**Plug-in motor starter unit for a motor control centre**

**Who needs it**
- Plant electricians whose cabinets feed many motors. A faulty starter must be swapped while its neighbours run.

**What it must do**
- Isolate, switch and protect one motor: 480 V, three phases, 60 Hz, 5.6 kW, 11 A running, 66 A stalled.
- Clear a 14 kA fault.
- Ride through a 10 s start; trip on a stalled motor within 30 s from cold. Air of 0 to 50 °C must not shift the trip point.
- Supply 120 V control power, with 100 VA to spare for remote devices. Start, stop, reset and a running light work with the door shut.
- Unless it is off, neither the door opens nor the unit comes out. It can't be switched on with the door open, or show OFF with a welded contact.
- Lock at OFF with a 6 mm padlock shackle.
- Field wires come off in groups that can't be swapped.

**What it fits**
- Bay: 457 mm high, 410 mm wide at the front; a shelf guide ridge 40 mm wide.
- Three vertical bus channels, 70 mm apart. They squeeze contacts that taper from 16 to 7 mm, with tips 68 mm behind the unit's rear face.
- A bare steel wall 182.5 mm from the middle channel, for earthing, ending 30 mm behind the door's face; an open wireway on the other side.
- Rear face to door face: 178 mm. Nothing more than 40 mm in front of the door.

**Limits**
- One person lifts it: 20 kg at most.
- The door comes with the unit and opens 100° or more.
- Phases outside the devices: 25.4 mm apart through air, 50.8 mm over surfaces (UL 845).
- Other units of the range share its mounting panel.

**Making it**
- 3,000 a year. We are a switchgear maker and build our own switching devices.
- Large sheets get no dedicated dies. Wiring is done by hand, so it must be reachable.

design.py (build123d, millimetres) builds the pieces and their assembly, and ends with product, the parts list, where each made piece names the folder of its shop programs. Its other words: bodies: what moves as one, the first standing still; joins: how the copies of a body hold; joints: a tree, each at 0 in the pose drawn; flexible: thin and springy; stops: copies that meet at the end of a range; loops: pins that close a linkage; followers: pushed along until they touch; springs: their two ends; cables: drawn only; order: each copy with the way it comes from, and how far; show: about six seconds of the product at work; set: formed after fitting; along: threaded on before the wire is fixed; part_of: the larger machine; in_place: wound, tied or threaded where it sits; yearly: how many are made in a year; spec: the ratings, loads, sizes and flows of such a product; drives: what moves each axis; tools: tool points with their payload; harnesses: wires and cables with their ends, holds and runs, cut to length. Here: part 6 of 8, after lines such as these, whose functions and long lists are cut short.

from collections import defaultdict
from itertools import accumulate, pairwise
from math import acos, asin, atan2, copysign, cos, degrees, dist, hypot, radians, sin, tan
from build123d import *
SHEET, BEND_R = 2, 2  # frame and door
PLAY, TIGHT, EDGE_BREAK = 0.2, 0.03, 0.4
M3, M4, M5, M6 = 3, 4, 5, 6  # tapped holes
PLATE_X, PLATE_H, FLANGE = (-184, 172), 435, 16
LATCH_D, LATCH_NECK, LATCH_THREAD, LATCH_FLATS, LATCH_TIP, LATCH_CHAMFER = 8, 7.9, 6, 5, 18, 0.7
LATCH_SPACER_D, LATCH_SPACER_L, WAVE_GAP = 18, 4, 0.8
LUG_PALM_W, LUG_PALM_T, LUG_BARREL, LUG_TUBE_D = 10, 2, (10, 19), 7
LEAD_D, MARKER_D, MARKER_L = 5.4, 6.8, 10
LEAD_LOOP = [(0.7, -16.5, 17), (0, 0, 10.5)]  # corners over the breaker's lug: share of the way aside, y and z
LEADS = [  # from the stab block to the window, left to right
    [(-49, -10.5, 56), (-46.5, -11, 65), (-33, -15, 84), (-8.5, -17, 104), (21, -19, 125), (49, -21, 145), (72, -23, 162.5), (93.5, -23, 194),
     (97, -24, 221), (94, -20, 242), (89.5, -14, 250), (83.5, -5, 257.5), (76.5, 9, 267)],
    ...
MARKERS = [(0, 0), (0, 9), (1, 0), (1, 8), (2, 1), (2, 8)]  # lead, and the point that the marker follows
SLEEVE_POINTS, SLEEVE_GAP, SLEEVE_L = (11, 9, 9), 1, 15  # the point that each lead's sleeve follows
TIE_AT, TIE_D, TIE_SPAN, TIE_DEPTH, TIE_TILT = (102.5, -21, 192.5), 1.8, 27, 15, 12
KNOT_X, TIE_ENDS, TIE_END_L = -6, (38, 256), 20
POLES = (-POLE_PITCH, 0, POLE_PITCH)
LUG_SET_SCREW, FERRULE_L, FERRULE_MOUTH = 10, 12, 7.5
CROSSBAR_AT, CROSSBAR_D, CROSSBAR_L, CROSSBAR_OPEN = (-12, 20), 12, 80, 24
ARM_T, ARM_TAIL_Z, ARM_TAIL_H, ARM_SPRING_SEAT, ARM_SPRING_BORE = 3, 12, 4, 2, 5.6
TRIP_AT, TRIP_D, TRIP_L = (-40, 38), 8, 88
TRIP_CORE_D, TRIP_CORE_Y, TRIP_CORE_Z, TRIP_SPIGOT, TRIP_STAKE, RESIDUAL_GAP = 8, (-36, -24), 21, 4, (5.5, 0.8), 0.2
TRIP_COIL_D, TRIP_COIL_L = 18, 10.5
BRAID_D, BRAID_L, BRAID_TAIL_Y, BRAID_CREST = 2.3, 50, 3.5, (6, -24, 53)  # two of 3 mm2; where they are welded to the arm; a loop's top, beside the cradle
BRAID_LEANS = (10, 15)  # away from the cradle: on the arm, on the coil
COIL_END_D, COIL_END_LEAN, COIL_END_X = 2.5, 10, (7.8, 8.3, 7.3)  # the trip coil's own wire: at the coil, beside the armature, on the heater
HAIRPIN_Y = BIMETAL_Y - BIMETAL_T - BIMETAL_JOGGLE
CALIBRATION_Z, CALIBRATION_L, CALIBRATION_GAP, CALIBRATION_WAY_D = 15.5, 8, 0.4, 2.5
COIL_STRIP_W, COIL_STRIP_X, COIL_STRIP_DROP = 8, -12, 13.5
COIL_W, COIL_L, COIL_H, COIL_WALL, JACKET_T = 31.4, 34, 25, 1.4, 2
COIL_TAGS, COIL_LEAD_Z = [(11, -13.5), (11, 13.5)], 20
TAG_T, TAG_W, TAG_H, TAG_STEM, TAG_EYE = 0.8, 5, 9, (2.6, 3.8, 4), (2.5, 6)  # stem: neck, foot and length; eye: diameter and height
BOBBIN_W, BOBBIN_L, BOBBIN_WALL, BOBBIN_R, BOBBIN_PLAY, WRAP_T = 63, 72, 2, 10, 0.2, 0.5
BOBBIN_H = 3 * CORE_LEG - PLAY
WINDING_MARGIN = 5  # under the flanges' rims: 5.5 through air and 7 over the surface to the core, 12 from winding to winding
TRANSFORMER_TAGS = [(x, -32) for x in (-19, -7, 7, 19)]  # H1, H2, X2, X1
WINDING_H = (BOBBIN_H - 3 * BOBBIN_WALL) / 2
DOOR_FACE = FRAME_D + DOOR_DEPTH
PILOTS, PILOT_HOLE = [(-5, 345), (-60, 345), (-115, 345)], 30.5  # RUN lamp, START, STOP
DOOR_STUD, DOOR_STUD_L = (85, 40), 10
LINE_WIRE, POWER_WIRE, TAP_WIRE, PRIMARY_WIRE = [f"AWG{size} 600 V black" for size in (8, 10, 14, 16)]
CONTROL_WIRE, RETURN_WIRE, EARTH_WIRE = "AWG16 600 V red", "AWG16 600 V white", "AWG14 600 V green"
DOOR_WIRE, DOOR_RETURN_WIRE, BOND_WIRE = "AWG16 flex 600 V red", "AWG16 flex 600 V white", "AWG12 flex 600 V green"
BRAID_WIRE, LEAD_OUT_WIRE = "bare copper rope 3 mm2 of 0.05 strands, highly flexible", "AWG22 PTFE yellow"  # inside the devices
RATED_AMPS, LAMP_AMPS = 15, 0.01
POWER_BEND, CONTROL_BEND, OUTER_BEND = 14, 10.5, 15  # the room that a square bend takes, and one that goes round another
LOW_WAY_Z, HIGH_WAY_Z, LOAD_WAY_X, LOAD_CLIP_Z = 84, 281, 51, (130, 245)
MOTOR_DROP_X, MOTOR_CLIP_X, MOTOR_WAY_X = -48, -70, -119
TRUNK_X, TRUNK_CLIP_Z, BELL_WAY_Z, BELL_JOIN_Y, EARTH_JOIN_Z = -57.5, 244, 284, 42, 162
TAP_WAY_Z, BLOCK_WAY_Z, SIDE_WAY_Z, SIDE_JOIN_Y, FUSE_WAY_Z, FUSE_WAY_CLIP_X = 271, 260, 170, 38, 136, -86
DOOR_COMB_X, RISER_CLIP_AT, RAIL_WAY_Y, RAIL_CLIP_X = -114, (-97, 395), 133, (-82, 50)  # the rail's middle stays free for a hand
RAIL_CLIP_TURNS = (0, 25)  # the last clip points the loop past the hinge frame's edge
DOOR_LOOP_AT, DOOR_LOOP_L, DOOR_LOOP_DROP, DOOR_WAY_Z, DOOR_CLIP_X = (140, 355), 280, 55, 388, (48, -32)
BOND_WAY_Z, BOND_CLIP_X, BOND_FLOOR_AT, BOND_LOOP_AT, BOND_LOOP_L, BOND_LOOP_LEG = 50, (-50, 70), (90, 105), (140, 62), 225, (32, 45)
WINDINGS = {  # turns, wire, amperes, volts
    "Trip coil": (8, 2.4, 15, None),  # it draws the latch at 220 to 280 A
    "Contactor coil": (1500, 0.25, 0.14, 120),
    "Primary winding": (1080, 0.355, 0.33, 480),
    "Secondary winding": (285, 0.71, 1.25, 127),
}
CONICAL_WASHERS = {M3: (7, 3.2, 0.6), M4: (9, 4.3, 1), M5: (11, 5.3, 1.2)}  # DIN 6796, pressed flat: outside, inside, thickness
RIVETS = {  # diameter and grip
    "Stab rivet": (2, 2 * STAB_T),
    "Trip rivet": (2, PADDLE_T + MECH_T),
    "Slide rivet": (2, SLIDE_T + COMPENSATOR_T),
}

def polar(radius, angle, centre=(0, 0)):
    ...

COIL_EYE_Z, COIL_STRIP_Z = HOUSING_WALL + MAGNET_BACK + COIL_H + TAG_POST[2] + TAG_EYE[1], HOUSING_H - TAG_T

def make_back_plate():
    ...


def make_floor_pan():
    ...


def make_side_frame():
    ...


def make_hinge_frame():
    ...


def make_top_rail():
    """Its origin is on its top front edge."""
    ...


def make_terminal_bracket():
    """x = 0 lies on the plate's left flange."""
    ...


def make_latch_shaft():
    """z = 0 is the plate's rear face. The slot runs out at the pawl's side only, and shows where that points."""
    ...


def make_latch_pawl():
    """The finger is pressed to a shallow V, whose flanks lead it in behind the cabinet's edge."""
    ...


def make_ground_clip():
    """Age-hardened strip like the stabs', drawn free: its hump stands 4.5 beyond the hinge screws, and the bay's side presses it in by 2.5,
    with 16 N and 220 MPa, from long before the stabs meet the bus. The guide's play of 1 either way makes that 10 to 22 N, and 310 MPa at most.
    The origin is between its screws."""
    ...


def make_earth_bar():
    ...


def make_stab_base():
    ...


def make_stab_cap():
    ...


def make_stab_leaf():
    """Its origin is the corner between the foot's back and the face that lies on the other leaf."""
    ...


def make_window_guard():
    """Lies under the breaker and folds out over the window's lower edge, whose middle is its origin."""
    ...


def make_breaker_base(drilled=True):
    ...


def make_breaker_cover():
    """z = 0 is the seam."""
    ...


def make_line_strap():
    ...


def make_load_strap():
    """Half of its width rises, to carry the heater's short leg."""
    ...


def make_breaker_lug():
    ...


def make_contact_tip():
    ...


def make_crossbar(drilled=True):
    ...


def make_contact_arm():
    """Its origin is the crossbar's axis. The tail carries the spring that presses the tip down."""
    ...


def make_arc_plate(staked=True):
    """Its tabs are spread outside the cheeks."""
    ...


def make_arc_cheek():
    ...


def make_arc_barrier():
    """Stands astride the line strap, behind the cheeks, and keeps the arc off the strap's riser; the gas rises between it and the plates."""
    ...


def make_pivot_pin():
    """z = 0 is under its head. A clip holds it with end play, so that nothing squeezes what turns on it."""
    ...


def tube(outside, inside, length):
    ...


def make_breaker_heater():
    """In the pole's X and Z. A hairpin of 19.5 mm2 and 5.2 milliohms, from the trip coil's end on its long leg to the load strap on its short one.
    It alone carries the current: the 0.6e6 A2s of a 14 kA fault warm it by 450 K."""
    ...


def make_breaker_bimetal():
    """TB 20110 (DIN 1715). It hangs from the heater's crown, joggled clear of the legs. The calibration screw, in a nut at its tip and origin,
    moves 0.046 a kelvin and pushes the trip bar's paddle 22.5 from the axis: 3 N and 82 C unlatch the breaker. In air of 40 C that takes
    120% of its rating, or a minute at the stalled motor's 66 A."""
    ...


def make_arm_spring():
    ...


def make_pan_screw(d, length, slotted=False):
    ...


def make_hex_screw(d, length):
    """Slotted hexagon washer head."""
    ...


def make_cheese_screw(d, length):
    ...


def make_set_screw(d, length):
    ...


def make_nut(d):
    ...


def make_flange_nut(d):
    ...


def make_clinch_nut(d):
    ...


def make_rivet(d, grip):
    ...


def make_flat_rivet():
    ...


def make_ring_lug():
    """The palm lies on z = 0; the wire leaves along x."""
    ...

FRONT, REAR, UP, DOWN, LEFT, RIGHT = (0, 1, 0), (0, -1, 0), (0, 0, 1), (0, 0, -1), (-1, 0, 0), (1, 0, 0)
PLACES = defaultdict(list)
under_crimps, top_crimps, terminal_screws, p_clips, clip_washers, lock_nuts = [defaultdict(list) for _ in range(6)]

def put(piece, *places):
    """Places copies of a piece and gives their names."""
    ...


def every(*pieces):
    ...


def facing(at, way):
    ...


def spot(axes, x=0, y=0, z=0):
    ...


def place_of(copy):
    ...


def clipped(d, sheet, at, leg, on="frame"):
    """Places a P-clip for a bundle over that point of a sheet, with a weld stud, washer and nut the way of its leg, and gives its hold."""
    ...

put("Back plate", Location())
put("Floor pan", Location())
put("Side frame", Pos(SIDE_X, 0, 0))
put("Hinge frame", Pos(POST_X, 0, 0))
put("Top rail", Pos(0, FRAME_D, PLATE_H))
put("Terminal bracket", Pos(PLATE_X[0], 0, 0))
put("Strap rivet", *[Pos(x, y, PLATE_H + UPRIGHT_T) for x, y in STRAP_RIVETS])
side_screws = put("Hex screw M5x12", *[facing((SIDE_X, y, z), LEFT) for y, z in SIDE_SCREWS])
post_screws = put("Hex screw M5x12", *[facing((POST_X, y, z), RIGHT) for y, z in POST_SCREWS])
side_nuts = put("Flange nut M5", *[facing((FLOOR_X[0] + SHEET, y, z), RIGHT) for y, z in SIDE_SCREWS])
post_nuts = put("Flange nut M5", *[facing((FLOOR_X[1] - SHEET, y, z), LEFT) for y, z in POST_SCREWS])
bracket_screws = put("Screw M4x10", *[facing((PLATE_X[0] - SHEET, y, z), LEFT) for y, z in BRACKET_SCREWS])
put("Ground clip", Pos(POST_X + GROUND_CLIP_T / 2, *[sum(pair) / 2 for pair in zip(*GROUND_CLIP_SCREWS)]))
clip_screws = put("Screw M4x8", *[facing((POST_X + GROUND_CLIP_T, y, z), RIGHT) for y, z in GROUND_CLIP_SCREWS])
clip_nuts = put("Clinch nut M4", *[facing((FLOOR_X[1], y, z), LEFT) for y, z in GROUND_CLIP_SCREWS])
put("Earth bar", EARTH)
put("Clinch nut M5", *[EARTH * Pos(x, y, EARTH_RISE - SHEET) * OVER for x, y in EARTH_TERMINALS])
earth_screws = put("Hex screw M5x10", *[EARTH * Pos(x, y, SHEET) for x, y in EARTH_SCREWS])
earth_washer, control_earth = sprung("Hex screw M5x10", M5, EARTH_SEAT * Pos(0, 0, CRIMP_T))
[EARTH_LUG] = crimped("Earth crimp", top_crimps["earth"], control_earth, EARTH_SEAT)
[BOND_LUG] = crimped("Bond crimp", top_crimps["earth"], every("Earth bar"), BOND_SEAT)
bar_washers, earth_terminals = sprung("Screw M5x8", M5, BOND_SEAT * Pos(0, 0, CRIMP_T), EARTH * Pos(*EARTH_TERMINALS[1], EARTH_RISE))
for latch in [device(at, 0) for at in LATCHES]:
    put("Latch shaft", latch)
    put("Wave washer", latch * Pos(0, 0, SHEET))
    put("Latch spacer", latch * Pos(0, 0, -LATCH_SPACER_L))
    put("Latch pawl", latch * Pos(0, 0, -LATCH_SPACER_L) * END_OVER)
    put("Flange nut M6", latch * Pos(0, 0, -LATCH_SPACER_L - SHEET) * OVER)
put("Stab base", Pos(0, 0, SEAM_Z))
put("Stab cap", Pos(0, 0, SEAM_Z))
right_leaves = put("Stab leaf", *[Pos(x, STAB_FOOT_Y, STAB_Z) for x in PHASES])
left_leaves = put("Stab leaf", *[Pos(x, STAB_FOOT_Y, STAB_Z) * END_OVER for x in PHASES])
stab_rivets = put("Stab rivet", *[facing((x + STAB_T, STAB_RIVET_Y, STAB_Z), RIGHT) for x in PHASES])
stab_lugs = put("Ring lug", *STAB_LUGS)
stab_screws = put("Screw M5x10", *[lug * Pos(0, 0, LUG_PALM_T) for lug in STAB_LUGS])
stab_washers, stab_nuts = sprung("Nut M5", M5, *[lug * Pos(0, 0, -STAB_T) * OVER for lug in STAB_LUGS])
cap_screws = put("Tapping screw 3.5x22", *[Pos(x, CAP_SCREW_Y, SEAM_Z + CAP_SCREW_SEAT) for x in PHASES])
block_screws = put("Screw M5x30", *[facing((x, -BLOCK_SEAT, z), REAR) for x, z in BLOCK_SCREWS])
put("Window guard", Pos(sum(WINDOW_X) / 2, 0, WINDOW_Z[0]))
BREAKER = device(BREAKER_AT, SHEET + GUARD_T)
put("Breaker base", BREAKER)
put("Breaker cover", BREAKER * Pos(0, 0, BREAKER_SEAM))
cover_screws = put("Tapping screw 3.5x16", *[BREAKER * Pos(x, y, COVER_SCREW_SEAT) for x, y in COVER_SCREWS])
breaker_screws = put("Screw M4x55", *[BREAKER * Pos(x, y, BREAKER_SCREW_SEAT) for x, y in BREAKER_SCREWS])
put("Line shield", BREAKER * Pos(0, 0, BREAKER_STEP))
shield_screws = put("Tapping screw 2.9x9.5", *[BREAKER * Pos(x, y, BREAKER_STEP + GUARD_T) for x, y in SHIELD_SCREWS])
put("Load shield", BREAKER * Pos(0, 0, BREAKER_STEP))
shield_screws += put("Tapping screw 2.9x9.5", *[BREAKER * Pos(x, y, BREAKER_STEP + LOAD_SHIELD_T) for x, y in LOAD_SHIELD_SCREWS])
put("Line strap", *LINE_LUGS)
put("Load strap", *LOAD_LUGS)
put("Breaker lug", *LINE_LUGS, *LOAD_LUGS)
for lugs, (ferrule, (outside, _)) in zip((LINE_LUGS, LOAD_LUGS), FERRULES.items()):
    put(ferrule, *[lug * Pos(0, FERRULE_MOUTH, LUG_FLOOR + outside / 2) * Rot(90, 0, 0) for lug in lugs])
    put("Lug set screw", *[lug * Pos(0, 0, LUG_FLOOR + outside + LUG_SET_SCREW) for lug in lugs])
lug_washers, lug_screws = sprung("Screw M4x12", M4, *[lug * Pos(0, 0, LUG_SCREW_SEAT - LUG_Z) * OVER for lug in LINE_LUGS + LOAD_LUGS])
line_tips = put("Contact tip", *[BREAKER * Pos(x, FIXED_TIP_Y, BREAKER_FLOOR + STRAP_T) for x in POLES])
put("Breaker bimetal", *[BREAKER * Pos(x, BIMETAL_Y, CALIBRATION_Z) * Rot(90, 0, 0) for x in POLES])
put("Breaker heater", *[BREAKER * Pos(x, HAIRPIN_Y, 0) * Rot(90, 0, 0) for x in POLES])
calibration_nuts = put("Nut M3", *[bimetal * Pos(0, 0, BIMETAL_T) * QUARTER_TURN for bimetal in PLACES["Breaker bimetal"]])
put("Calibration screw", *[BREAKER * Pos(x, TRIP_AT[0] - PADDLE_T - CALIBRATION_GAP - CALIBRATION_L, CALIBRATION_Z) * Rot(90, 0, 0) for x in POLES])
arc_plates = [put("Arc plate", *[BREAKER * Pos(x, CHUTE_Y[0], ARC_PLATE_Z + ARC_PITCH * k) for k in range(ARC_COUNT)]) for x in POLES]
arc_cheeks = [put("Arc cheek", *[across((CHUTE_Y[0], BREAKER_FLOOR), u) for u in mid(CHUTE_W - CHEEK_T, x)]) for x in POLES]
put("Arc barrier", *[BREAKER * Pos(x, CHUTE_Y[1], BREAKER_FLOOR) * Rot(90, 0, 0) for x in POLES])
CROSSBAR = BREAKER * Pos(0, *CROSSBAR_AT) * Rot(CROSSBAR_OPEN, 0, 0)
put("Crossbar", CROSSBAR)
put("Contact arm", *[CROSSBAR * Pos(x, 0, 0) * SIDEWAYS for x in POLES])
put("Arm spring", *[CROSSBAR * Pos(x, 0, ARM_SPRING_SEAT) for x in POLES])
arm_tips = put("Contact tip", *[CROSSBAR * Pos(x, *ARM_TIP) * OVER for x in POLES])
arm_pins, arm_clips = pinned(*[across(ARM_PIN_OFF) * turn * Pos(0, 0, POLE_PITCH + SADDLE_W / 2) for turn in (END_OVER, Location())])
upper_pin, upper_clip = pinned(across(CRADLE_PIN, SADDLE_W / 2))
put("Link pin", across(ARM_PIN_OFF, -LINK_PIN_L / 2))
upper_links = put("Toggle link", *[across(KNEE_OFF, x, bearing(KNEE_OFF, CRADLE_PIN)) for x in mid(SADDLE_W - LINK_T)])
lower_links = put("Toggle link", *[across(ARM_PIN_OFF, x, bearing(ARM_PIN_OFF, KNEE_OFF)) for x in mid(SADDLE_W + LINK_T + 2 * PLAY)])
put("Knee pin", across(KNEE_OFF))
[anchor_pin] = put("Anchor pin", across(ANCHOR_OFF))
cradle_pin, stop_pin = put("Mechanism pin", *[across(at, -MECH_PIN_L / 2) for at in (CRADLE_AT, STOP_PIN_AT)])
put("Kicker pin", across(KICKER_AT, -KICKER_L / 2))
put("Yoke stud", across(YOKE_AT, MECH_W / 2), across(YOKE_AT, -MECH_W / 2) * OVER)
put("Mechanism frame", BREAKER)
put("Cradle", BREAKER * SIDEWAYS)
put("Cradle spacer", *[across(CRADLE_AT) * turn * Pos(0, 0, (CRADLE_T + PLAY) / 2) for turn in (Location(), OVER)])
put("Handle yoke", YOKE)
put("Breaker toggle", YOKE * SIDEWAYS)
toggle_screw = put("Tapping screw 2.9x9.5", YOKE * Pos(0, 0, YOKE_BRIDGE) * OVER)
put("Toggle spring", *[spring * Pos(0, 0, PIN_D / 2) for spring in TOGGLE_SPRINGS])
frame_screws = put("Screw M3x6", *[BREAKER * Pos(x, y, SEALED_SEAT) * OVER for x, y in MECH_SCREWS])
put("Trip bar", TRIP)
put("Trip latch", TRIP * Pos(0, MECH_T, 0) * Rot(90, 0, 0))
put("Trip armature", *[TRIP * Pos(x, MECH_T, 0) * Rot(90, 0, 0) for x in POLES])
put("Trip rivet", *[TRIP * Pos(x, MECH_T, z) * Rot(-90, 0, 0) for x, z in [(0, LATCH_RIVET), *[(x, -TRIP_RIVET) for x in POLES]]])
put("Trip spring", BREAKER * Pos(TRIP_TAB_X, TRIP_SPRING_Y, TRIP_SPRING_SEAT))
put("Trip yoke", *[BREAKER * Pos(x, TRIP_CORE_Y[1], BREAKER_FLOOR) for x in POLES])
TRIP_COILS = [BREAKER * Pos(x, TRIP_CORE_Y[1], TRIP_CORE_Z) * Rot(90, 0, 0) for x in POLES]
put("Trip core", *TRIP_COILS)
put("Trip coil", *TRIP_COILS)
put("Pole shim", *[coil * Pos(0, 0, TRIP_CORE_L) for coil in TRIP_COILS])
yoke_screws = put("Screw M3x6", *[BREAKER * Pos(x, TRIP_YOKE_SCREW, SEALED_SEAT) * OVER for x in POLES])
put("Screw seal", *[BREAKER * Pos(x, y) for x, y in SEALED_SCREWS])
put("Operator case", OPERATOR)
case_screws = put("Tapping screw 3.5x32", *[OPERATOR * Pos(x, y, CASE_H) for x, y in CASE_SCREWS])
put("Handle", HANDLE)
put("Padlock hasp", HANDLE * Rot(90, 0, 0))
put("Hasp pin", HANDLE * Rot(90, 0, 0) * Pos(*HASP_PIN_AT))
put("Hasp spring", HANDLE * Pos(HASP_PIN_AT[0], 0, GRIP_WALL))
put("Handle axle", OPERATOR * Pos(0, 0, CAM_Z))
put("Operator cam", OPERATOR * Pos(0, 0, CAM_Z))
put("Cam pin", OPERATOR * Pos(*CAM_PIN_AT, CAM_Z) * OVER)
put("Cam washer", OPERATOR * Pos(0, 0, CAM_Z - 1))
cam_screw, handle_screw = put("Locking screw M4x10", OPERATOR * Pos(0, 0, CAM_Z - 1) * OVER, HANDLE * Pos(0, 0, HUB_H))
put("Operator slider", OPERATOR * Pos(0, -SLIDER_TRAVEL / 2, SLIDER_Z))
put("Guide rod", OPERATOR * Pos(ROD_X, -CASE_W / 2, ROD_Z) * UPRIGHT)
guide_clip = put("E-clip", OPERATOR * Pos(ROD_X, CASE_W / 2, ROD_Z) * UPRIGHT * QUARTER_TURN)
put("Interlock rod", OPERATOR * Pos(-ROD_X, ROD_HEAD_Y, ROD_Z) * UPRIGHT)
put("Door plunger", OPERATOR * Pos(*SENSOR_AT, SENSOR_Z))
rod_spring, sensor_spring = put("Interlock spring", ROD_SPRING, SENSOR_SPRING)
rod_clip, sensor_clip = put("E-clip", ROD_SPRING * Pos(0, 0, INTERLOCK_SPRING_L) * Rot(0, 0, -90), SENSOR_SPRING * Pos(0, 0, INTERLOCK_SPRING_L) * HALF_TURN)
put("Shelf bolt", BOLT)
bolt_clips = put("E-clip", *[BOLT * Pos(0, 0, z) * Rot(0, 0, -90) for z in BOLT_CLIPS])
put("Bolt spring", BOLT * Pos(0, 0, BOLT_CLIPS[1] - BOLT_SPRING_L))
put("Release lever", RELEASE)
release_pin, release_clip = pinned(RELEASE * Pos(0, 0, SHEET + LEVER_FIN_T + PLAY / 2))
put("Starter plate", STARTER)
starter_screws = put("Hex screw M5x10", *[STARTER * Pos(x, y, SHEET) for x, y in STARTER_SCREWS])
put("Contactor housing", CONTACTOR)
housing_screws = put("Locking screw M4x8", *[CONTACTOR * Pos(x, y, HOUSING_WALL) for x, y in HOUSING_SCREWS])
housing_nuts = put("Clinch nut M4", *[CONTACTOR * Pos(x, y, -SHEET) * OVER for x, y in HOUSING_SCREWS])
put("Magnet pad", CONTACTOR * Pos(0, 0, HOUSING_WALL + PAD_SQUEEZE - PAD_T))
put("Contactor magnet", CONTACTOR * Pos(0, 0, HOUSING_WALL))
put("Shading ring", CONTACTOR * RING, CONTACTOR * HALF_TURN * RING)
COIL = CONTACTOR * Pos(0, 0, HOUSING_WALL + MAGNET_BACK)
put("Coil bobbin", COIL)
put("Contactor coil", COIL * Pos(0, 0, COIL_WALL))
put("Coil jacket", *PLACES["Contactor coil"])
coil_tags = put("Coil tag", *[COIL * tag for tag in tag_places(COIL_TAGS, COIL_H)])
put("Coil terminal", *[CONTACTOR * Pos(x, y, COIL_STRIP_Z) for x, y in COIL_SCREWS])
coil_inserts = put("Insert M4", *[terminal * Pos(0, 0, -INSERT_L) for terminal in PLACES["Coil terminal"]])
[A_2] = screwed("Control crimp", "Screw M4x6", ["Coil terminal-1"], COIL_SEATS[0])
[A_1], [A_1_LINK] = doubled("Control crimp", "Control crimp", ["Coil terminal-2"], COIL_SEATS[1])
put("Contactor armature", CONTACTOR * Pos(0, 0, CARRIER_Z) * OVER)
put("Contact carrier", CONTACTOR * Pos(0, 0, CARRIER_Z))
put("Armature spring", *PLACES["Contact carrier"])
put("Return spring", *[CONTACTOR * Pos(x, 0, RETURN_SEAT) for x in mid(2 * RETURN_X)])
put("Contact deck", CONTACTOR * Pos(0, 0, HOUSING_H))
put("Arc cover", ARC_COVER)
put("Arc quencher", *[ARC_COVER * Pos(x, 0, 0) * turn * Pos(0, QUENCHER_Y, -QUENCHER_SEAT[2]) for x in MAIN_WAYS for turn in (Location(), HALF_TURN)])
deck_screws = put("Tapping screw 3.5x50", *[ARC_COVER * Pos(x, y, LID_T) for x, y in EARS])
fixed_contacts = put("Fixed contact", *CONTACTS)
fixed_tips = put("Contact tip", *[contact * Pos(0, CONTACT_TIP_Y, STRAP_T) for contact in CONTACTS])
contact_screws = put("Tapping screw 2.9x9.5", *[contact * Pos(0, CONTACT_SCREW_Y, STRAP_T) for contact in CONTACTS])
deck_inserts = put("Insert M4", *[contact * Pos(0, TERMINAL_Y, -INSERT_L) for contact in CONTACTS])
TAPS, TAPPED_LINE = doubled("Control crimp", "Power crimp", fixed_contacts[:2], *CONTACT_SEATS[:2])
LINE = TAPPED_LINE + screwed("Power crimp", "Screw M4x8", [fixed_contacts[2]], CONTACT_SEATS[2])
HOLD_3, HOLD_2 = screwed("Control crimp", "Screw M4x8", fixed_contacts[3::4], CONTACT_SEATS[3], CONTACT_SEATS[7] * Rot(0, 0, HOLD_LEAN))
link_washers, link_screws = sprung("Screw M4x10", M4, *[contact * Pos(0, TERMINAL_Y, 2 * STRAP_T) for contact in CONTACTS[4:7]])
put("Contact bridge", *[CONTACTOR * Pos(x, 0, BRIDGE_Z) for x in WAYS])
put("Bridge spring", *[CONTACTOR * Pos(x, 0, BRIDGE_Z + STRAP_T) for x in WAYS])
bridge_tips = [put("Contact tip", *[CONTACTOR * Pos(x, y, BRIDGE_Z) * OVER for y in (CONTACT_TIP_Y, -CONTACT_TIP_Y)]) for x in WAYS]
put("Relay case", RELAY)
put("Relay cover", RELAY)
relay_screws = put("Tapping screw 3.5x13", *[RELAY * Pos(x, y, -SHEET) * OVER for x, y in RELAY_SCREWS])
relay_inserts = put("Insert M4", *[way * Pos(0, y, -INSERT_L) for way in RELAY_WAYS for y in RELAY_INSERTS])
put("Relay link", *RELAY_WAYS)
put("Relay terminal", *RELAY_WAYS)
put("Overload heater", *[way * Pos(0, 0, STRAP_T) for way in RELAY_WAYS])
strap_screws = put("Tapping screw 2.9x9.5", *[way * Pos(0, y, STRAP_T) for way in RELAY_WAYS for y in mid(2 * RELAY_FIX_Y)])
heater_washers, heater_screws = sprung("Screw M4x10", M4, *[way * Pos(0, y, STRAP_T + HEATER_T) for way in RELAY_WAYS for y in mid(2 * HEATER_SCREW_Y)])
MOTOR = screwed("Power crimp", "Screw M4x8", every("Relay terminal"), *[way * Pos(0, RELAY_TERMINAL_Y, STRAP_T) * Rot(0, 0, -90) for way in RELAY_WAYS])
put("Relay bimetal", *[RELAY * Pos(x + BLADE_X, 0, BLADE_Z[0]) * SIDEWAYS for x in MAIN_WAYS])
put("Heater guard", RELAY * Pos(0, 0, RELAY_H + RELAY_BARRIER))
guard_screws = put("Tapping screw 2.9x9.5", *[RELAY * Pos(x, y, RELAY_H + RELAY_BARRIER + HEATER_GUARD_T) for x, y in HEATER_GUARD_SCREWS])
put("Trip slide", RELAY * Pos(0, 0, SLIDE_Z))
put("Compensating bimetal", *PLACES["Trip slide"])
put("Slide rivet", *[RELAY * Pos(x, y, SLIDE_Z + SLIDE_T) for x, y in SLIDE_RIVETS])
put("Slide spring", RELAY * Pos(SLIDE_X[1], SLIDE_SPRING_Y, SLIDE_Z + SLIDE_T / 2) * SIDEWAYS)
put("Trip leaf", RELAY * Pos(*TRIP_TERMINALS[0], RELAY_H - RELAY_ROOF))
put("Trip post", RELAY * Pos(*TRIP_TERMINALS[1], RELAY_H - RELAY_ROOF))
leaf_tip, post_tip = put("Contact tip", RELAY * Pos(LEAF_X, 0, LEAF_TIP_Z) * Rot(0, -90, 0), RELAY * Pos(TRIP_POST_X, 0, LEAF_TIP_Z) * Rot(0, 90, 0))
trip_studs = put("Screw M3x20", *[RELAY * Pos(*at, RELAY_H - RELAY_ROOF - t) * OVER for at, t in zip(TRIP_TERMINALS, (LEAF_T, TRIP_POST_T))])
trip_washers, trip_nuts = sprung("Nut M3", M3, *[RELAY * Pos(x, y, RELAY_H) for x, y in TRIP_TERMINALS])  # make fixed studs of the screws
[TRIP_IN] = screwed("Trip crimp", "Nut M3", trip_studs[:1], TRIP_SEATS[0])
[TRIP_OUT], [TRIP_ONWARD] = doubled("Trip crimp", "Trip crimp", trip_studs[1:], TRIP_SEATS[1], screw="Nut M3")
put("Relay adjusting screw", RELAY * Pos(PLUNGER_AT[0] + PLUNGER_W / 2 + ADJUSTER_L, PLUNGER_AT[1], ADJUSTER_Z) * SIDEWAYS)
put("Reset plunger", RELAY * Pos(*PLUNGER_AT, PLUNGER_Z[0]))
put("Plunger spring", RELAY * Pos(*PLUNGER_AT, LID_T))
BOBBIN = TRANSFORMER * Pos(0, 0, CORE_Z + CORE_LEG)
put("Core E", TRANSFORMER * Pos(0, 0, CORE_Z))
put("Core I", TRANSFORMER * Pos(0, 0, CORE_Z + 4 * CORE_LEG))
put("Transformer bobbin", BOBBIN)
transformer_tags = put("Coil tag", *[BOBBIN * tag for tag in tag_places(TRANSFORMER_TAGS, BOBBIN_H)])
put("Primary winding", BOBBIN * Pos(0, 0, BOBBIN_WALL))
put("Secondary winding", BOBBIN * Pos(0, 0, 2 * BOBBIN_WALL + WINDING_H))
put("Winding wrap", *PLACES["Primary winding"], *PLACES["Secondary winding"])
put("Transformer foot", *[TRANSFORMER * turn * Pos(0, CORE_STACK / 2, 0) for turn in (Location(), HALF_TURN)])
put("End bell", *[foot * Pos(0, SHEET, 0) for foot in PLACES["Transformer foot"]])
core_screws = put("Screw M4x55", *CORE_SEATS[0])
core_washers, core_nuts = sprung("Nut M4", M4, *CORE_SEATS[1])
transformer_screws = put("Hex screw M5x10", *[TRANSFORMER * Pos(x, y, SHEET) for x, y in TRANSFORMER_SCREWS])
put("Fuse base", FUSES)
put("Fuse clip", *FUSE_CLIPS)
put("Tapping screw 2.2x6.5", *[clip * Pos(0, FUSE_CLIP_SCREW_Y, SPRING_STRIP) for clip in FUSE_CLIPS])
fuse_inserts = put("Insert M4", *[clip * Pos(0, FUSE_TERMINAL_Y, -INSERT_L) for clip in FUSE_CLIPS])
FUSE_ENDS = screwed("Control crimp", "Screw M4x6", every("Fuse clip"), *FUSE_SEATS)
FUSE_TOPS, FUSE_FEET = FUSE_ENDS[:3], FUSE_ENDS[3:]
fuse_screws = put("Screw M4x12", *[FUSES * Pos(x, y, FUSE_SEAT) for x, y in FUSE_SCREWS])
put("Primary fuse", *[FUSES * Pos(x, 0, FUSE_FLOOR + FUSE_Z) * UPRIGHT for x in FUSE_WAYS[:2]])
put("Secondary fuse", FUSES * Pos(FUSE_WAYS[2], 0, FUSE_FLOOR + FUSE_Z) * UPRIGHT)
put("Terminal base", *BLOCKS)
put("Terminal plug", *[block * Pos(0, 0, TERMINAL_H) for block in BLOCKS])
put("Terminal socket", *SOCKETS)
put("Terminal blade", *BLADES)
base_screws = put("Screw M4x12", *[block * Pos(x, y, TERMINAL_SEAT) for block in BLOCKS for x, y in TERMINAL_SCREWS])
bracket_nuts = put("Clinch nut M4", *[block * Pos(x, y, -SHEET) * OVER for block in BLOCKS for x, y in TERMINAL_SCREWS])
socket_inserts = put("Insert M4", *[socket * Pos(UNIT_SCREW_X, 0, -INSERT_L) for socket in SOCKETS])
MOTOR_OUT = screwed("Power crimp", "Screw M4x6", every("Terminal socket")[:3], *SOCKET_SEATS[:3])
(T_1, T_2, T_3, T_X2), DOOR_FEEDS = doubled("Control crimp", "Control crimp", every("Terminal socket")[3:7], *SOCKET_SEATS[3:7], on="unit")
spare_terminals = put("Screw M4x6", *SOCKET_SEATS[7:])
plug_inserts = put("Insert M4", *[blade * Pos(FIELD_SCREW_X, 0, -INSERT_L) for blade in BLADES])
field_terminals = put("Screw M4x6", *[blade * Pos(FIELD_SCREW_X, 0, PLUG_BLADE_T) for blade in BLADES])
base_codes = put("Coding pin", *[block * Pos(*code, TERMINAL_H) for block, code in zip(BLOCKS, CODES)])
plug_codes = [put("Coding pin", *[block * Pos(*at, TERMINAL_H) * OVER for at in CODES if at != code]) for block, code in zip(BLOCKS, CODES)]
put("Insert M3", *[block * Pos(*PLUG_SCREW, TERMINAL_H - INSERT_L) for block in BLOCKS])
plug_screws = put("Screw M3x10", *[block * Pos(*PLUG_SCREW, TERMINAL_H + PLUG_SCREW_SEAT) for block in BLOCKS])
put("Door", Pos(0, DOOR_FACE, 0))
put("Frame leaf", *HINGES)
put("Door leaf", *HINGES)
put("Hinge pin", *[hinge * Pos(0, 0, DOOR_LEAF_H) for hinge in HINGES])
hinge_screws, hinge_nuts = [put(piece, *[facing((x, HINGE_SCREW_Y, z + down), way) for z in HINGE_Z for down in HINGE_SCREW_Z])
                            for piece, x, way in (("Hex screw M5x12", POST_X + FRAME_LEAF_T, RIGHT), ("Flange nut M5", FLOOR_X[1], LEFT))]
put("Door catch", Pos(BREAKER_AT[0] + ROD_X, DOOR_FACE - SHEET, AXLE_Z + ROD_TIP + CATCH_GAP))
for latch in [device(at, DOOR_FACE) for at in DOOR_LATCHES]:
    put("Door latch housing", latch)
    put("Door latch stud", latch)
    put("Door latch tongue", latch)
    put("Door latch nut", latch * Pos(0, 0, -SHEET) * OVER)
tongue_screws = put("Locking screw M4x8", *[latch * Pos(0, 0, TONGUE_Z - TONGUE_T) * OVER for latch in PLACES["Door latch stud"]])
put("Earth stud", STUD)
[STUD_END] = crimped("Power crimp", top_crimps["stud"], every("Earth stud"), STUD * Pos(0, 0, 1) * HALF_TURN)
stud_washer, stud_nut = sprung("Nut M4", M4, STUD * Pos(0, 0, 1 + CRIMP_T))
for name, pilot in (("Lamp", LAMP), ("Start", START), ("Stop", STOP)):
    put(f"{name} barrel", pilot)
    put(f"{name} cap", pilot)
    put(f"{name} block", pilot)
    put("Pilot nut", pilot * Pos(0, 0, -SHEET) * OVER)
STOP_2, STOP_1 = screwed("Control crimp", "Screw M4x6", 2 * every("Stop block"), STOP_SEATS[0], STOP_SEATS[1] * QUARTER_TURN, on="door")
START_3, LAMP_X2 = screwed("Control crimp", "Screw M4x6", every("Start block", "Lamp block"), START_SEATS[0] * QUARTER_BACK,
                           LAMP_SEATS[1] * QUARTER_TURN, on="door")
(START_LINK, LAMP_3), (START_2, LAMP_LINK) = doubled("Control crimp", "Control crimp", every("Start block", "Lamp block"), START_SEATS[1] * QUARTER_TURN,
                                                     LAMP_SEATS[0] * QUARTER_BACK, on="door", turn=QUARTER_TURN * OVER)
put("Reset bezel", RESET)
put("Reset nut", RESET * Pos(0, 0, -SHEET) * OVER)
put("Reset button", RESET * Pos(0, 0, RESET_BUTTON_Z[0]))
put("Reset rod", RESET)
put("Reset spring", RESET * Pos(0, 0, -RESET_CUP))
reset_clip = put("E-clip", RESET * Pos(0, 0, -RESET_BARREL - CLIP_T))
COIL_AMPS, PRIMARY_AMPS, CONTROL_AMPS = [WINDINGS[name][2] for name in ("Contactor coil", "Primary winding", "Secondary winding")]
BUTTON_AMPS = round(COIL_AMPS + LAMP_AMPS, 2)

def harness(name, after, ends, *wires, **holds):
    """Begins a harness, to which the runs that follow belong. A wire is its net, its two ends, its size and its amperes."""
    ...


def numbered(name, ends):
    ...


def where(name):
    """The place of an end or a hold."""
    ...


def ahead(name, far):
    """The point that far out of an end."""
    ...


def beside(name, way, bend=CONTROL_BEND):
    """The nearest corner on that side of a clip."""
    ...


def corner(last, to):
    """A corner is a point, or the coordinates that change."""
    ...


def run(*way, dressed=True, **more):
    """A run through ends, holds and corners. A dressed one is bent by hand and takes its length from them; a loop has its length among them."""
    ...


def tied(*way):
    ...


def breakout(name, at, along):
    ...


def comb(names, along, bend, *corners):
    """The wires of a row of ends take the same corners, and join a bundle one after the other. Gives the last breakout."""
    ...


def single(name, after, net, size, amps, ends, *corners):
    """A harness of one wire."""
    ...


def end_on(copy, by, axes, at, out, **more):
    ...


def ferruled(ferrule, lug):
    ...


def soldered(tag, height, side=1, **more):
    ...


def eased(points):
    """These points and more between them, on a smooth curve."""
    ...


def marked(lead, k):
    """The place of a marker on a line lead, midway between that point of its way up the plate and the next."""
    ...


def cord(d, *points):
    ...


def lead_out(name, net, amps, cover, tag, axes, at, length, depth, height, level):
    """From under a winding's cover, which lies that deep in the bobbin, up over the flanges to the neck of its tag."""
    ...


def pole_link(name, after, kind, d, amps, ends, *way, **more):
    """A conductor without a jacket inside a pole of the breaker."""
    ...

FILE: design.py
# In the breaker: two braids stand in loops from each arm to its trip coil, whose stiff end passes the armature to the heater's long leg.
for k, (x, coil, heater) in enumerate(zip(POLES, TRIP_COILS, every("Breaker heater")), 1):
    for hand, side in (("left", -1), ("right", 1)):
        tail = (x + side * BRAID_D / 2, BRAID_TAIL_Y, ARM_TAIL_Z + ARM_TAIL_H)
        off_arm, off_coil = (side * tan(radians(BRAID_LEANS[0])), *polar(1, 90 - CROSSBAR_OPEN)), Vector(polar(1, 90 - side * BRAID_LEANS[1]))
        pole_link(f"Arm braid {k} {hand}", "@mechanism", BRAID_WIRE, BRAID_D, RATED_AMPS / 2,
                  {"arm": end_on(f"Contact arm-{k}", "weld", CROSSBAR, tail, off_arm, after=arm_tips[k - 1]),
                   "coil": end_on(f"Trip coil-{k}", "weld", coil, off_coil * TRIP_COIL_D / 2 + (0, 0, TRIP_COIL_L - BRAID_D / 2), off_coil)},
                  BRAID_L, spot(BREAKER, x + side * BRAID_CREST[0], *BRAID_CREST[1:]), dressed=False)
    pole_link(f"Trip coil end {k}", f"@release {k - 1}", f"enamelled copper wire {WINDINGS['Trip coil'][1]} mm", COIL_END_D, RATED_AMPS,
              {"coil": end_on(f"Trip coil-{k}", "lead", coil, (COIL_END_X[0], 0, TRIP_COIL_L), UP),
               "heater": end_on(heater, "weld", BREAKER, (x + COIL_END_X[2], HAIRPIN_Y, TRIP_CORE_Z), polar(1, 90 - COIL_END_LEAN), after=heater)},
              spot(BREAKER, x + COIL_END_X[1], TRIP_AT[0], TRIP_CORE_Z))

# In the contactor and the transformer
for name, net, tag, terminal, at in zip(("A2", "A1"), "43", coil_tags, every("Coil terminal"), COIL_TAGS):
    lead_out(name, net, COIL_AMPS, "Coil jacket-1", tag, COIL, at, COIL_L, 0, COIL_H, COIL_LEAD_Z)
    eye = end_on(terminal, "solder", place_of(terminal), (COIL_STRIP_X - TAG_T / 2, 0, COIL_EYE_Z - COIL_STRIP_Z), LEFT)
    single(f"Coil link {name}", terminal, net, LEAD_OUT_WIRE, COIL_AMPS, {"tag": soldered(tag, TAG_EYE[1], -copysign(1, at[1])), name: eye},
           dict(z=eye["at"][2]))
for k, (name, tag, at) in enumerate(zip(("H1", "H2", "X2", "X1"), transformer_tags, TRANSFORMER_TAGS)):
    lead_out(name, name, (PRIMARY_AMPS, CONTROL_AMPS)[k // 2], f"Winding wrap-{k // 2 + 1}", tag, BOBBIN, at, BOBBIN_L, WINDING_MARGIN - WRAP_T, BOBBIN_H,
             (WINDING_H + k // 2 * BOBBIN_H) / 2)

# Line leads: from each stab's lug up the plate's back, through the window and down into the breaker
for phase, rear, leaf, lug, k in zip((3, 2, 1), LEADS, right_leaves, stab_lugs, SLEEVE_POINTS):
    ends = {"stab": end_on(leaf, "ring M5", place_of(lug), (LUG_BARREL[1], 0, LUG_TUBE_D / 2), RIGHT, drawn=lug, after=lug),
            "breaker": ferruled(f"Line ferrule-{phase}", f"Breaker lug-{phase}")}
    mouth = Vector(ends["breaker"]["at"])
    loop = [mouth + (share * (rear[-1][0] - mouth.X), y, z) for share, y, z in LEAD_LOOP]
    single(f"Line lead L{phase}", f"Line ferrule-{phase}", f"L{phase}", LINE_WIRE, RATED_AMPS, ends, *eased(rear), *loop)
    window, onward = map(Vector, (rear + loop)[k:k + 2])
    put("Lead sleeve", facing(window, onward - window) * Pos(0, 0, SLEEVE_GAP))
put("Lead marker", *[marked(LEADS[lead], k) for lead, k in MARKERS])
KNOT_Y = -TIE_DEPTH / 2 - TIE_D / 2
LEAD_TIE = [  # lacing cord: two turns round the three leads, a knot, two frayed ends
    cord(TIE_D, *[(TIE_SPAN / 2 * cos(radians(a)), TIE_DEPTH / 2 * sin(radians(a)), 1.2 * TIE_D * (a - 255) / 360) for a in range(-105, 616, 30)]),
    cord(TIE_D, *[(KNOT_X + TIE_D * a / 360, KNOT_Y - TIE_D * cos(radians(a)), 1.3 * TIE_D * sin(radians(a))) for a in range(-450, 451, 60)]),
    *[cord(TIE_D, *[(x, KNOT_Y, z) for x, z in ((KNOT_X, 0), polar(TIE_END_L, angle + TIE_TILT + fray, (KNOT_X, 0)))])
      for angle in TIE_ENDS for fray in (-7, 0, 7)],
]

# Load wires: from under the breaker, up the plate beside it and forward into the top of the contactor
PLATE_WIRED, DOOR_WIRED = top_crimps["frame"][0], top_crimps["door"][0]
BREAKER_ENDS, LINE_ENDS = numbered("CB T{}", map(ferruled, every("Load ferrule"), every("Breaker lug")[3:])), numbered("M L{}", LINE)
lower, upper = [clipped(10, "Back plate-1", (LOAD_WAY_X, SHEET, z), RIGHT) for z in LOAD_CLIP_Z]
harness("Load wires", PLATE_WIRED, {**BREAKER_ENDS, **LINE_ENDS}, *[(f"1L{k}", f"CB T{k}", f"M L{k}", POWER_WIRE, RATED_AMPS) for k in (1, 2, 3)],
        lower=lower, upper=upper)
tied(comb([*BREAKER_ENDS], LEFT, POWER_BEND, dict(z=LOW_WAY_Z)), dict(x=LOAD_WAY_X), beside("lower", DOWN), "lower", "upper", dict(z=HIGH_WAY_Z),
     dict(y=where("M L1").Y), comb([*LINE_ENDS][::-1], RIGHT, POWER_BEND, dict(z=HIGH_WAY_Z)))

# Motor wires: from under the overload relay back to the plate, and up to the lowest terminal block, T1 on top
RELAY_ENDS, MOTOR_ENDS = numbered("OL T{}", MOTOR), numbered("TB T{}", MOTOR_OUT[::-1])
harness("Motor wires", PLATE_WIRED, {**RELAY_ENDS, **MOTOR_ENDS}, *[(f"T{k}", f"OL T{k}", f"TB T{k}", POWER_WIRE, RATED_AMPS) for k in (1, 2, 3)],
        clip=clipped(10, "Back plate-1", (MOTOR_CLIP_X, SHEET, LOW_WAY_Z), DOWN))
tied(comb([*RELAY_ENDS], LEFT, POWER_BEND, dict(z=LOW_WAY_Z)), dict(x=MOTOR_DROP_X), dict(y=where("clip").Y), "clip", beside("clip", LEFT),
     dict(x=MOTOR_WAY_X, y=where("TB T1").Y), comb([*MOTOR_ENDS], DOWN, POWER_BEND, dict(x=MOTOR_WAY_X)))

# Fuse taps: only the breaker protects them, so they are short, rated for it, and kept out of the control harness
TAP_ENDS, FUSE_TOP_ENDS = numbered("M L{}", TAPS), numbered("FU{} top", FUSE_TOPS[:2])
harness("Fuse taps", PLATE_WIRED, {**TAP_ENDS, **FUSE_TOP_ENDS}, *[(f"1L{k}", f"M L{k}", f"FU{k} top", TAP_WIRE, PRIMARY_AMPS) for k in (1, 2)])
tied(comb([*TAP_ENDS], LEFT, CONTROL_BEND, dict(z=ahead("M L1", CONTROL_BEND).Z), dict(y=where("FU1 top").Y, z=TAP_WAY_Z)),
     comb([*FUSE_TOP_ENDS][::-1], RIGHT, CONTROL_BEND, dict(z=TAP_WAY_Z)))

# Control harness: a trunk on the plate between starter and fuses, fed from the transformer and the terminal blocks.
# Five of its wires are threaded through the lower end bell and soldered to their tags before that is bolted on.
TAG_ENDS = {name: soldered(tag, TAG_EYE[1], row=FRONT, after="Transformer foot-2") for name, tag in zip(("H1", "H2", "X2", "X1"), transformer_tags)}
FUSE_FOOT_ENDS, BLOCK_ENDS = numbered("FU{} foot", FUSE_FEET), {"TB X2": T_X2, "TB 3": T_3, "TB 2": T_2}
harness("Control", PLATE_WIRED,
        {**TAG_ENDS, **FUSE_FOOT_ENDS, **BLOCK_ENDS, "earth": EARTH_LUG, "M 2": HOLD_2, "M A1": A_1, "OL 96": TRIP_OUT, "OL 96 top": TRIP_ONWARD},
        ("H1", "FU1 foot", "H1", PRIMARY_WIRE, PRIMARY_AMPS),
        ("H2", "FU2 foot", "H2", PRIMARY_WIRE, PRIMARY_AMPS),
        ("X1", "X1", "FU3 foot", CONTROL_WIRE, CONTROL_AMPS),
        ("2", "TB 2", "M 2", CONTROL_WIRE, BUTTON_AMPS),
        ("3", "TB 3", "M A1", CONTROL_WIRE, COIL_AMPS),
        ("X2", "X2", "OL 96", RETURN_WIRE, CONTROL_AMPS),
        ("X2", "OL 96 top", "TB X2", RETURN_WIRE, CONTROL_AMPS),
        ("X2>PE", "X2", "earth", EARTH_WIRE),
        upper=clipped(10, "Back plate-1", (TRUNK_X, SHEET, TRUNK_CLIP_Z), LEFT), lower=clipped(6, "Back plate-1", (FUSE_WAY_CLIP_X, SHEET, FUSE_WAY_Z), DOWN))
TRUNK_Y = where("upper").Y
breakout("bell", (where("X2").X, BELL_JOIN_Y, BELL_WAY_Z), REAR)
for name in TAG_ENDS:
    run(name, dict(z=BELL_WAY_Z), where("bell") + Vector(FRONT) * CONTROL_BEND, "bell")
tied("bell", dict(y=BELL_JOIN_Y - CONTROL_BEND / 2), dict(x=TRUNK_X, y=TRUNK_Y), "upper")
breakout("coil", (TRUNK_X - 2 * CONTROL_BEND, TRUNK_Y, BLOCK_WAY_Z), RIGHT)
tied(comb([*BLOCK_ENDS], DOWN, CONTROL_BEND, dict(x=ahead("TB 2", CONTROL_BEND).X), dict(y=TRUNK_Y)), dict(z=BLOCK_WAY_Z), "coil", dict(x=TRUNK_X), "upper")
run("coil", dict(x=TRUNK_X - CONTROL_BEND), ahead("M A1", CONTROL_BEND), "M A1")
tied("upper", breakout("fork", (TRUNK_X, TRUNK_Y, SIDE_WAY_Z + CONTROL_BEND), DOWN), breakout("at earth", (TRUNK_X, TRUNK_Y, EARTH_JOIN_Z), DOWN),
     dict(y=where("lower").Y, z=FUSE_WAY_Z), breakout("at FU1", corner(where("lower"), dict(x=where("FU1 foot").X + CONTROL_BEND)), LEFT), "lower")
tied("fork", dict(z=SIDE_WAY_Z), breakout("side", (TRUNK_X, SIDE_JOIN_Y, SIDE_WAY_Z), FRONT))
for name, bend in (("M 2", CONTROL_BEND), ("OL 96", CONTROL_BEND), ("OL 96 top", OUTER_BEND)):
    run("side", dict(y=SIDE_JOIN_Y + CONTROL_BEND), ahead(name, bend), name)
run("at earth", "earth")
for name, hold in zip(FUSE_FOOT_ENDS, ("at FU1", "lower", "lower")):
    run(name, ahead(name, CONTROL_BEND / 2), dict(y=where(hold).Y, z=FUSE_WAY_Z), hold)

# Links, each from screw to screw
single("Control feed", PLATE_WIRED, "1", CONTROL_WIRE, CONTROL_AMPS, {"FU3 top": FUSE_TOPS[2], "TB 1": T_1},
       dict(z=FUSE_TOPS[2]["at"][2] + CONTROL_BEND / 2), dict(y=T_1["at"][1], z=T_1["at"][2]))
single("Holding link", PLATE_WIRED, "3", CONTROL_WIRE, BUTTON_AMPS, {"M 3": HOLD_3, "M A1": A_1_LINK},
       dict(z=HOLD_3["at"][2] + CONTROL_BEND), dict(x=A_1_LINK["at"][0], y=A_1_LINK["at"][1]))
single("Trip link", PLATE_WIRED, "4", CONTROL_WIRE, COIL_AMPS, {"M A2": A_2, "OL 95": TRIP_IN},
       Vector(A_2["at"]) + Vector(A_2["out"]) * CONTROL_BEND / 2, dict(y=TRIP_IN["at"][1], z=TRIP_IN["at"][2]))
single("Button link", DOOR_WIRED, "2", DOOR_WIRE, BUTTON_AMPS, {"STOP 2": STOP_2, "START 2": START_LINK},
       dict(x=(STOP_2["at"][0] + START_LINK["at"][0]) / 2), dict(y=START_LINK["at"][1], z=START_LINK["at"][2]))
single("Lamp link", DOOR_WIRED, "3", DOOR_WIRE, BUTTON_AMPS, {"START 3": START_3, "RUN 3": LAMP_LINK},
       dict(z=START_3["at"][2] - CONTROL_BEND), dict(x=LAMP_LINK["at"][0]))

# Door harness: from the terminal blocks up the plate and along under the top rail; it hangs in a wrapped loop at the hinge, and runs back along the door.
DOOR_INSIDE, DOOR_FEED_ENDS = DOOR_FACE - SHEET, dict(zip(("TB 1", "TB 2", "TB 3", "TB X2"), DOOR_FEEDS))
rail, hinge = [clipped(8, "Top rail-1", (x, RAIL_WAY_Y, PLATE_H - SHEET), polar(1, 90 + turn), on="rail") for x, turn in zip(RAIL_CLIP_X, RAIL_CLIP_TURNS)]
lamp, buttons = [clipped(d, "Door-1", (x, DOOR_INSIDE, DOOR_WAY_Z), UP, on="door") for d, x in zip((8, 6), DOOR_CLIP_X)]
harness("Door", top_crimps["unit"][0], {**DOOR_FEED_ENDS, "STOP 1": STOP_1, "START 2": START_2, "RUN 3": LAMP_3, "RUN X2": LAMP_X2},
        ("1", "TB 1", "STOP 1", DOOR_WIRE, BUTTON_AMPS),
        ("2", "TB 2", "START 2", DOOR_WIRE, BUTTON_AMPS),
        ("3", "TB 3", "RUN 3", DOOR_WIRE, COIL_AMPS),
        ("X2", "TB X2", "RUN X2", DOOR_RETURN_WIRE, LAMP_AMPS),
        riser=clipped(8, "Back plate-1", (RISER_CLIP_AT[0], SHEET, RISER_CLIP_AT[1]), RIGHT, on="unit"), rail=rail, hinge=hinge,
        door=clipped(8, "Door-1", (DOOR_LOOP_AT[0], DOOR_INSIDE, DOOR_LOOP_AT[1]), LEFT, on="door"), lamp=lamp, buttons=buttons)
tied(comb([*DOOR_FEED_ENDS], UP, CONTROL_BEND, dict(x=DOOR_COMB_X)), dict(z=where("TB X2").Z + 2 * CONTROL_BEND), beside("riser", DOWN), "riser",
     beside("riser", UP), beside("rail", LEFT), "rail", "hinge")
leg = where("hinge") + (*polar(DOOR_LOOP_DROP / 2, RAIL_CLIP_TURNS[1]), -DOOR_LOOP_DROP)
run("hinge", DOOR_LOOP_L, leg, corner((leg + where("door")) / 2, dict(z=DOOR_LOOP_AT[1] - DOOR_LOOP_DROP)), "door", dressed=False, cover="spiral")
tied("door", dict(z=DOOR_WAY_Z), "lamp", breakout("at RUN", corner(where("lamp"), dict(x=PILOTS[0][0] + CONTROL_BEND)), LEFT), "buttons",
     comb(["STOP 1", "START 2"], RIGHT, CONTROL_BEND, dict(z=DOOR_WAY_Z), dict(y=where("buttons").Y)))
run("lamp", dict(x=ahead("RUN 3", 2 * CONTROL_BEND).X), ahead("RUN 3", 2 * CONTROL_BEND), "RUN 3")
run("RUN X2", dict(z=DOOR_WAY_Z), dict(y=where("lamp").Y), "at RUN")

# Door bond: from the earth bar along plate and floor; it stands in a loop at the hinge.
first, second = [clipped(4, "Back plate-1", (x, SHEET, BOND_WAY_Z), DOWN) for x in BOND_CLIP_X]
harness("Door bond", top_crimps["stud"][0], {"bar": BOND_LUG, "stud": STUD_END}, ("PE", "bar", "stud", BOND_WIRE),
        first=first, second=second, floor=clipped(4, "Floor pan-1", (*BOND_FLOOR_AT, SHEET), LEFT, on="floor"),
        door=clipped(4, "Door-1", (BOND_LOOP_AT[0], DOOR_INSIDE, BOND_LOOP_AT[1]), LEFT, on="stud"))
run("bar", ahead("bar", CONTROL_BEND), beside("first", LEFT, 2 * POWER_BEND), "first", "second", dict(x=BOND_FLOOR_AT[0]),
    dict(y=BOND_WAY_Z, z=where("floor").Z), "floor")
leg = where("floor") + (0, *BOND_LOOP_LEG)
run("floor", BOND_LOOP_L, leg, corner((leg + where("door")) / 2, dict(z=BOND_LOOP_AT[1] + BOND_LOOP_LEG[1])), "door", dressed=False)
run("door", dict(z=DOOR_STUD[1]), "stud")

def copies(shape, piece):
    return [place * shape for place in PLACES[piece]]


if __name__ == "__main__":
    assembly = Compound(children=[
        *copies(make_back_plate(), "Back plate"),  # Back plate
        *copies(make_floor_pan(), "Floor pan"),  # Floor pan
        *copies(make_side_frame(), "Side frame"),  # Side frame
        *copies(make_hinge_frame(), "Hinge frame"),  # Hinge frame
        *copies(make_top_rail(), "Top rail"),  # Top rail
        *copies(make_terminal_bracket(), "Terminal bracket"),  # Terminal bracket
        *copies(make_flat_rivet(), "Strap rivet"),  # Strap rivet
        *copies(make_hex_screw(5, 10), "Hex screw M5x10"),  # Hex screw M5x10
        *copies(make_hex_screw(5, 12), "Hex screw M5x12"),  # Hex screw M5x12
        *copies(make_pan_screw(4, 10), "Screw M4x10"),  # Screw M4x10
        *copies(make_ground_clip(), "Ground clip"),  # Ground clip
        *copies(make_pan_screw(4, 8), "Screw M4x8"),  # Screw M4x8
        *copies(make_earth_bar(), "Earth bar"),  # Earth bar
        *copies(make_pan_screw(5, 8), "Screw M5x8"),  # Screw M5x8
        *copies(make_ring_lug(), "Ring lug"),  # Ring lug
        *copies(make_latch_shaft(), "Latch shaft"),  # Latch shaft
        *copies(tube(16, 8.4, 0.5), "Wave washer"),  # Wave washer
        *copies(tube(LATCH_SPACER_D, LATCH_D + PLAY, LATCH_SPACER_L), "Latch spacer"),  # Latch spacer
        *copies(make_latch_pawl(), "Latch pawl"),  # Latch pawl
        *copies(make_flange_nut(M6), "Flange nut M6"),  # Flange nut M6
        *copies(make_flange_nut(M5), "Flange nut M5"),  # Flange nut M5
        *copies(make_clinch_nut(M4), "Clinch nut M4"),  # Clinch nut M4
        *copies(make_clinch_nut(M5), "Clinch nut M5"),  # Clinch nut M5
        *copies(make_stab_base(), "Stab base"),  # Stab base
        *copies(make_stab_cap(), "Stab cap"),  # Stab cap
        *copies(make_stab_leaf(), "Stab leaf"),  # Stab leaf
        *copies(make_rivet(*RIVETS["Stab rivet"]), "Stab rivet"),  # Stab rivet
        *copies(make_pan_screw(5, 10), "Screw M5x10"),  # Screw M5x10
        *copies(tube(*CONICAL_WASHERS[M5]), "Conical washer M5"),  # Conical washer M5
        *copies(make_nut(5), "Nut M5"),  # Nut M5
        *copies(make_pan_screw(3.5, 22, slotted=True), "Tapping screw 3.5x22"),  # Tapping screw 3.5x22
        *copies(make_cheese_screw(5, 30), "Screw M5x30"),  # Screw M5x30
        *copies(make_window_guard(), "Window guard"),  # Window guard
        *copies(tube(MARKER_D, LEAD_D, MARKER_L), "Lead marker"),  # Lead marker
        *copies(tube(MARKER_D, LEAD_D, SLEEVE_L), "Lead sleeve"),  # Lead sleeve
        *copies(make_breaker_base(), "Breaker base"),  # Breaker base
        *copies(make_breaker_cover(), "Breaker cover"),  # Breaker cover
        *copies(make_pan_screw(3.5, 16), "Tapping screw 3.5x16"),  # Tapping screw 3.5x16
        *copies(make_pan_screw(4, 55), "Screw M4x55"),  # Screw M4x55
        *copies(make_line_strap(), "Line strap"),  # Line strap
        *copies(make_load_strap(), "Load strap"),  # Load strap
        *copies(make_breaker_lug(), "Breaker lug"),  # Breaker lug
        *copies(make_set_screw(M6, LUG_SET_SCREW), "Lug set screw"),  # Lug set screw
        *copies(tube(*CONICAL_WASHERS[M4]), "Conical washer M4"),  # Conical washer M4
        *copies(make_contact_tip(), "Contact tip"),  # Contact tip
        *copies(make_breaker_bimetal(), "Breaker bimetal"),  # Breaker bimetal
        *copies(make_breaker_heater(), "Breaker heater"),  # Breaker heater
        *copies(make_set_screw(M3, CALIBRATION_L), "Calibration screw"),  # Calibration screw
        *copies(make_arc_plate(), "Arc plate"),  # Arc plate
        *copies(make_arc_cheek(), "Arc cheek"),  # Arc cheek
        *copies(make_arc_barrier(), "Arc barrier"),  # Arc barrier
        *copies(make_crossbar(), "Crossbar"),  # Crossbar
        *copies(make_contact_arm(), "Contact arm"),  # Contact arm
        *copies(make_arm_spring(), "Arm spring"),  # Arm spring
        *copies(make_pivot_pin(), "Pivot pin"),  # Pivot pin
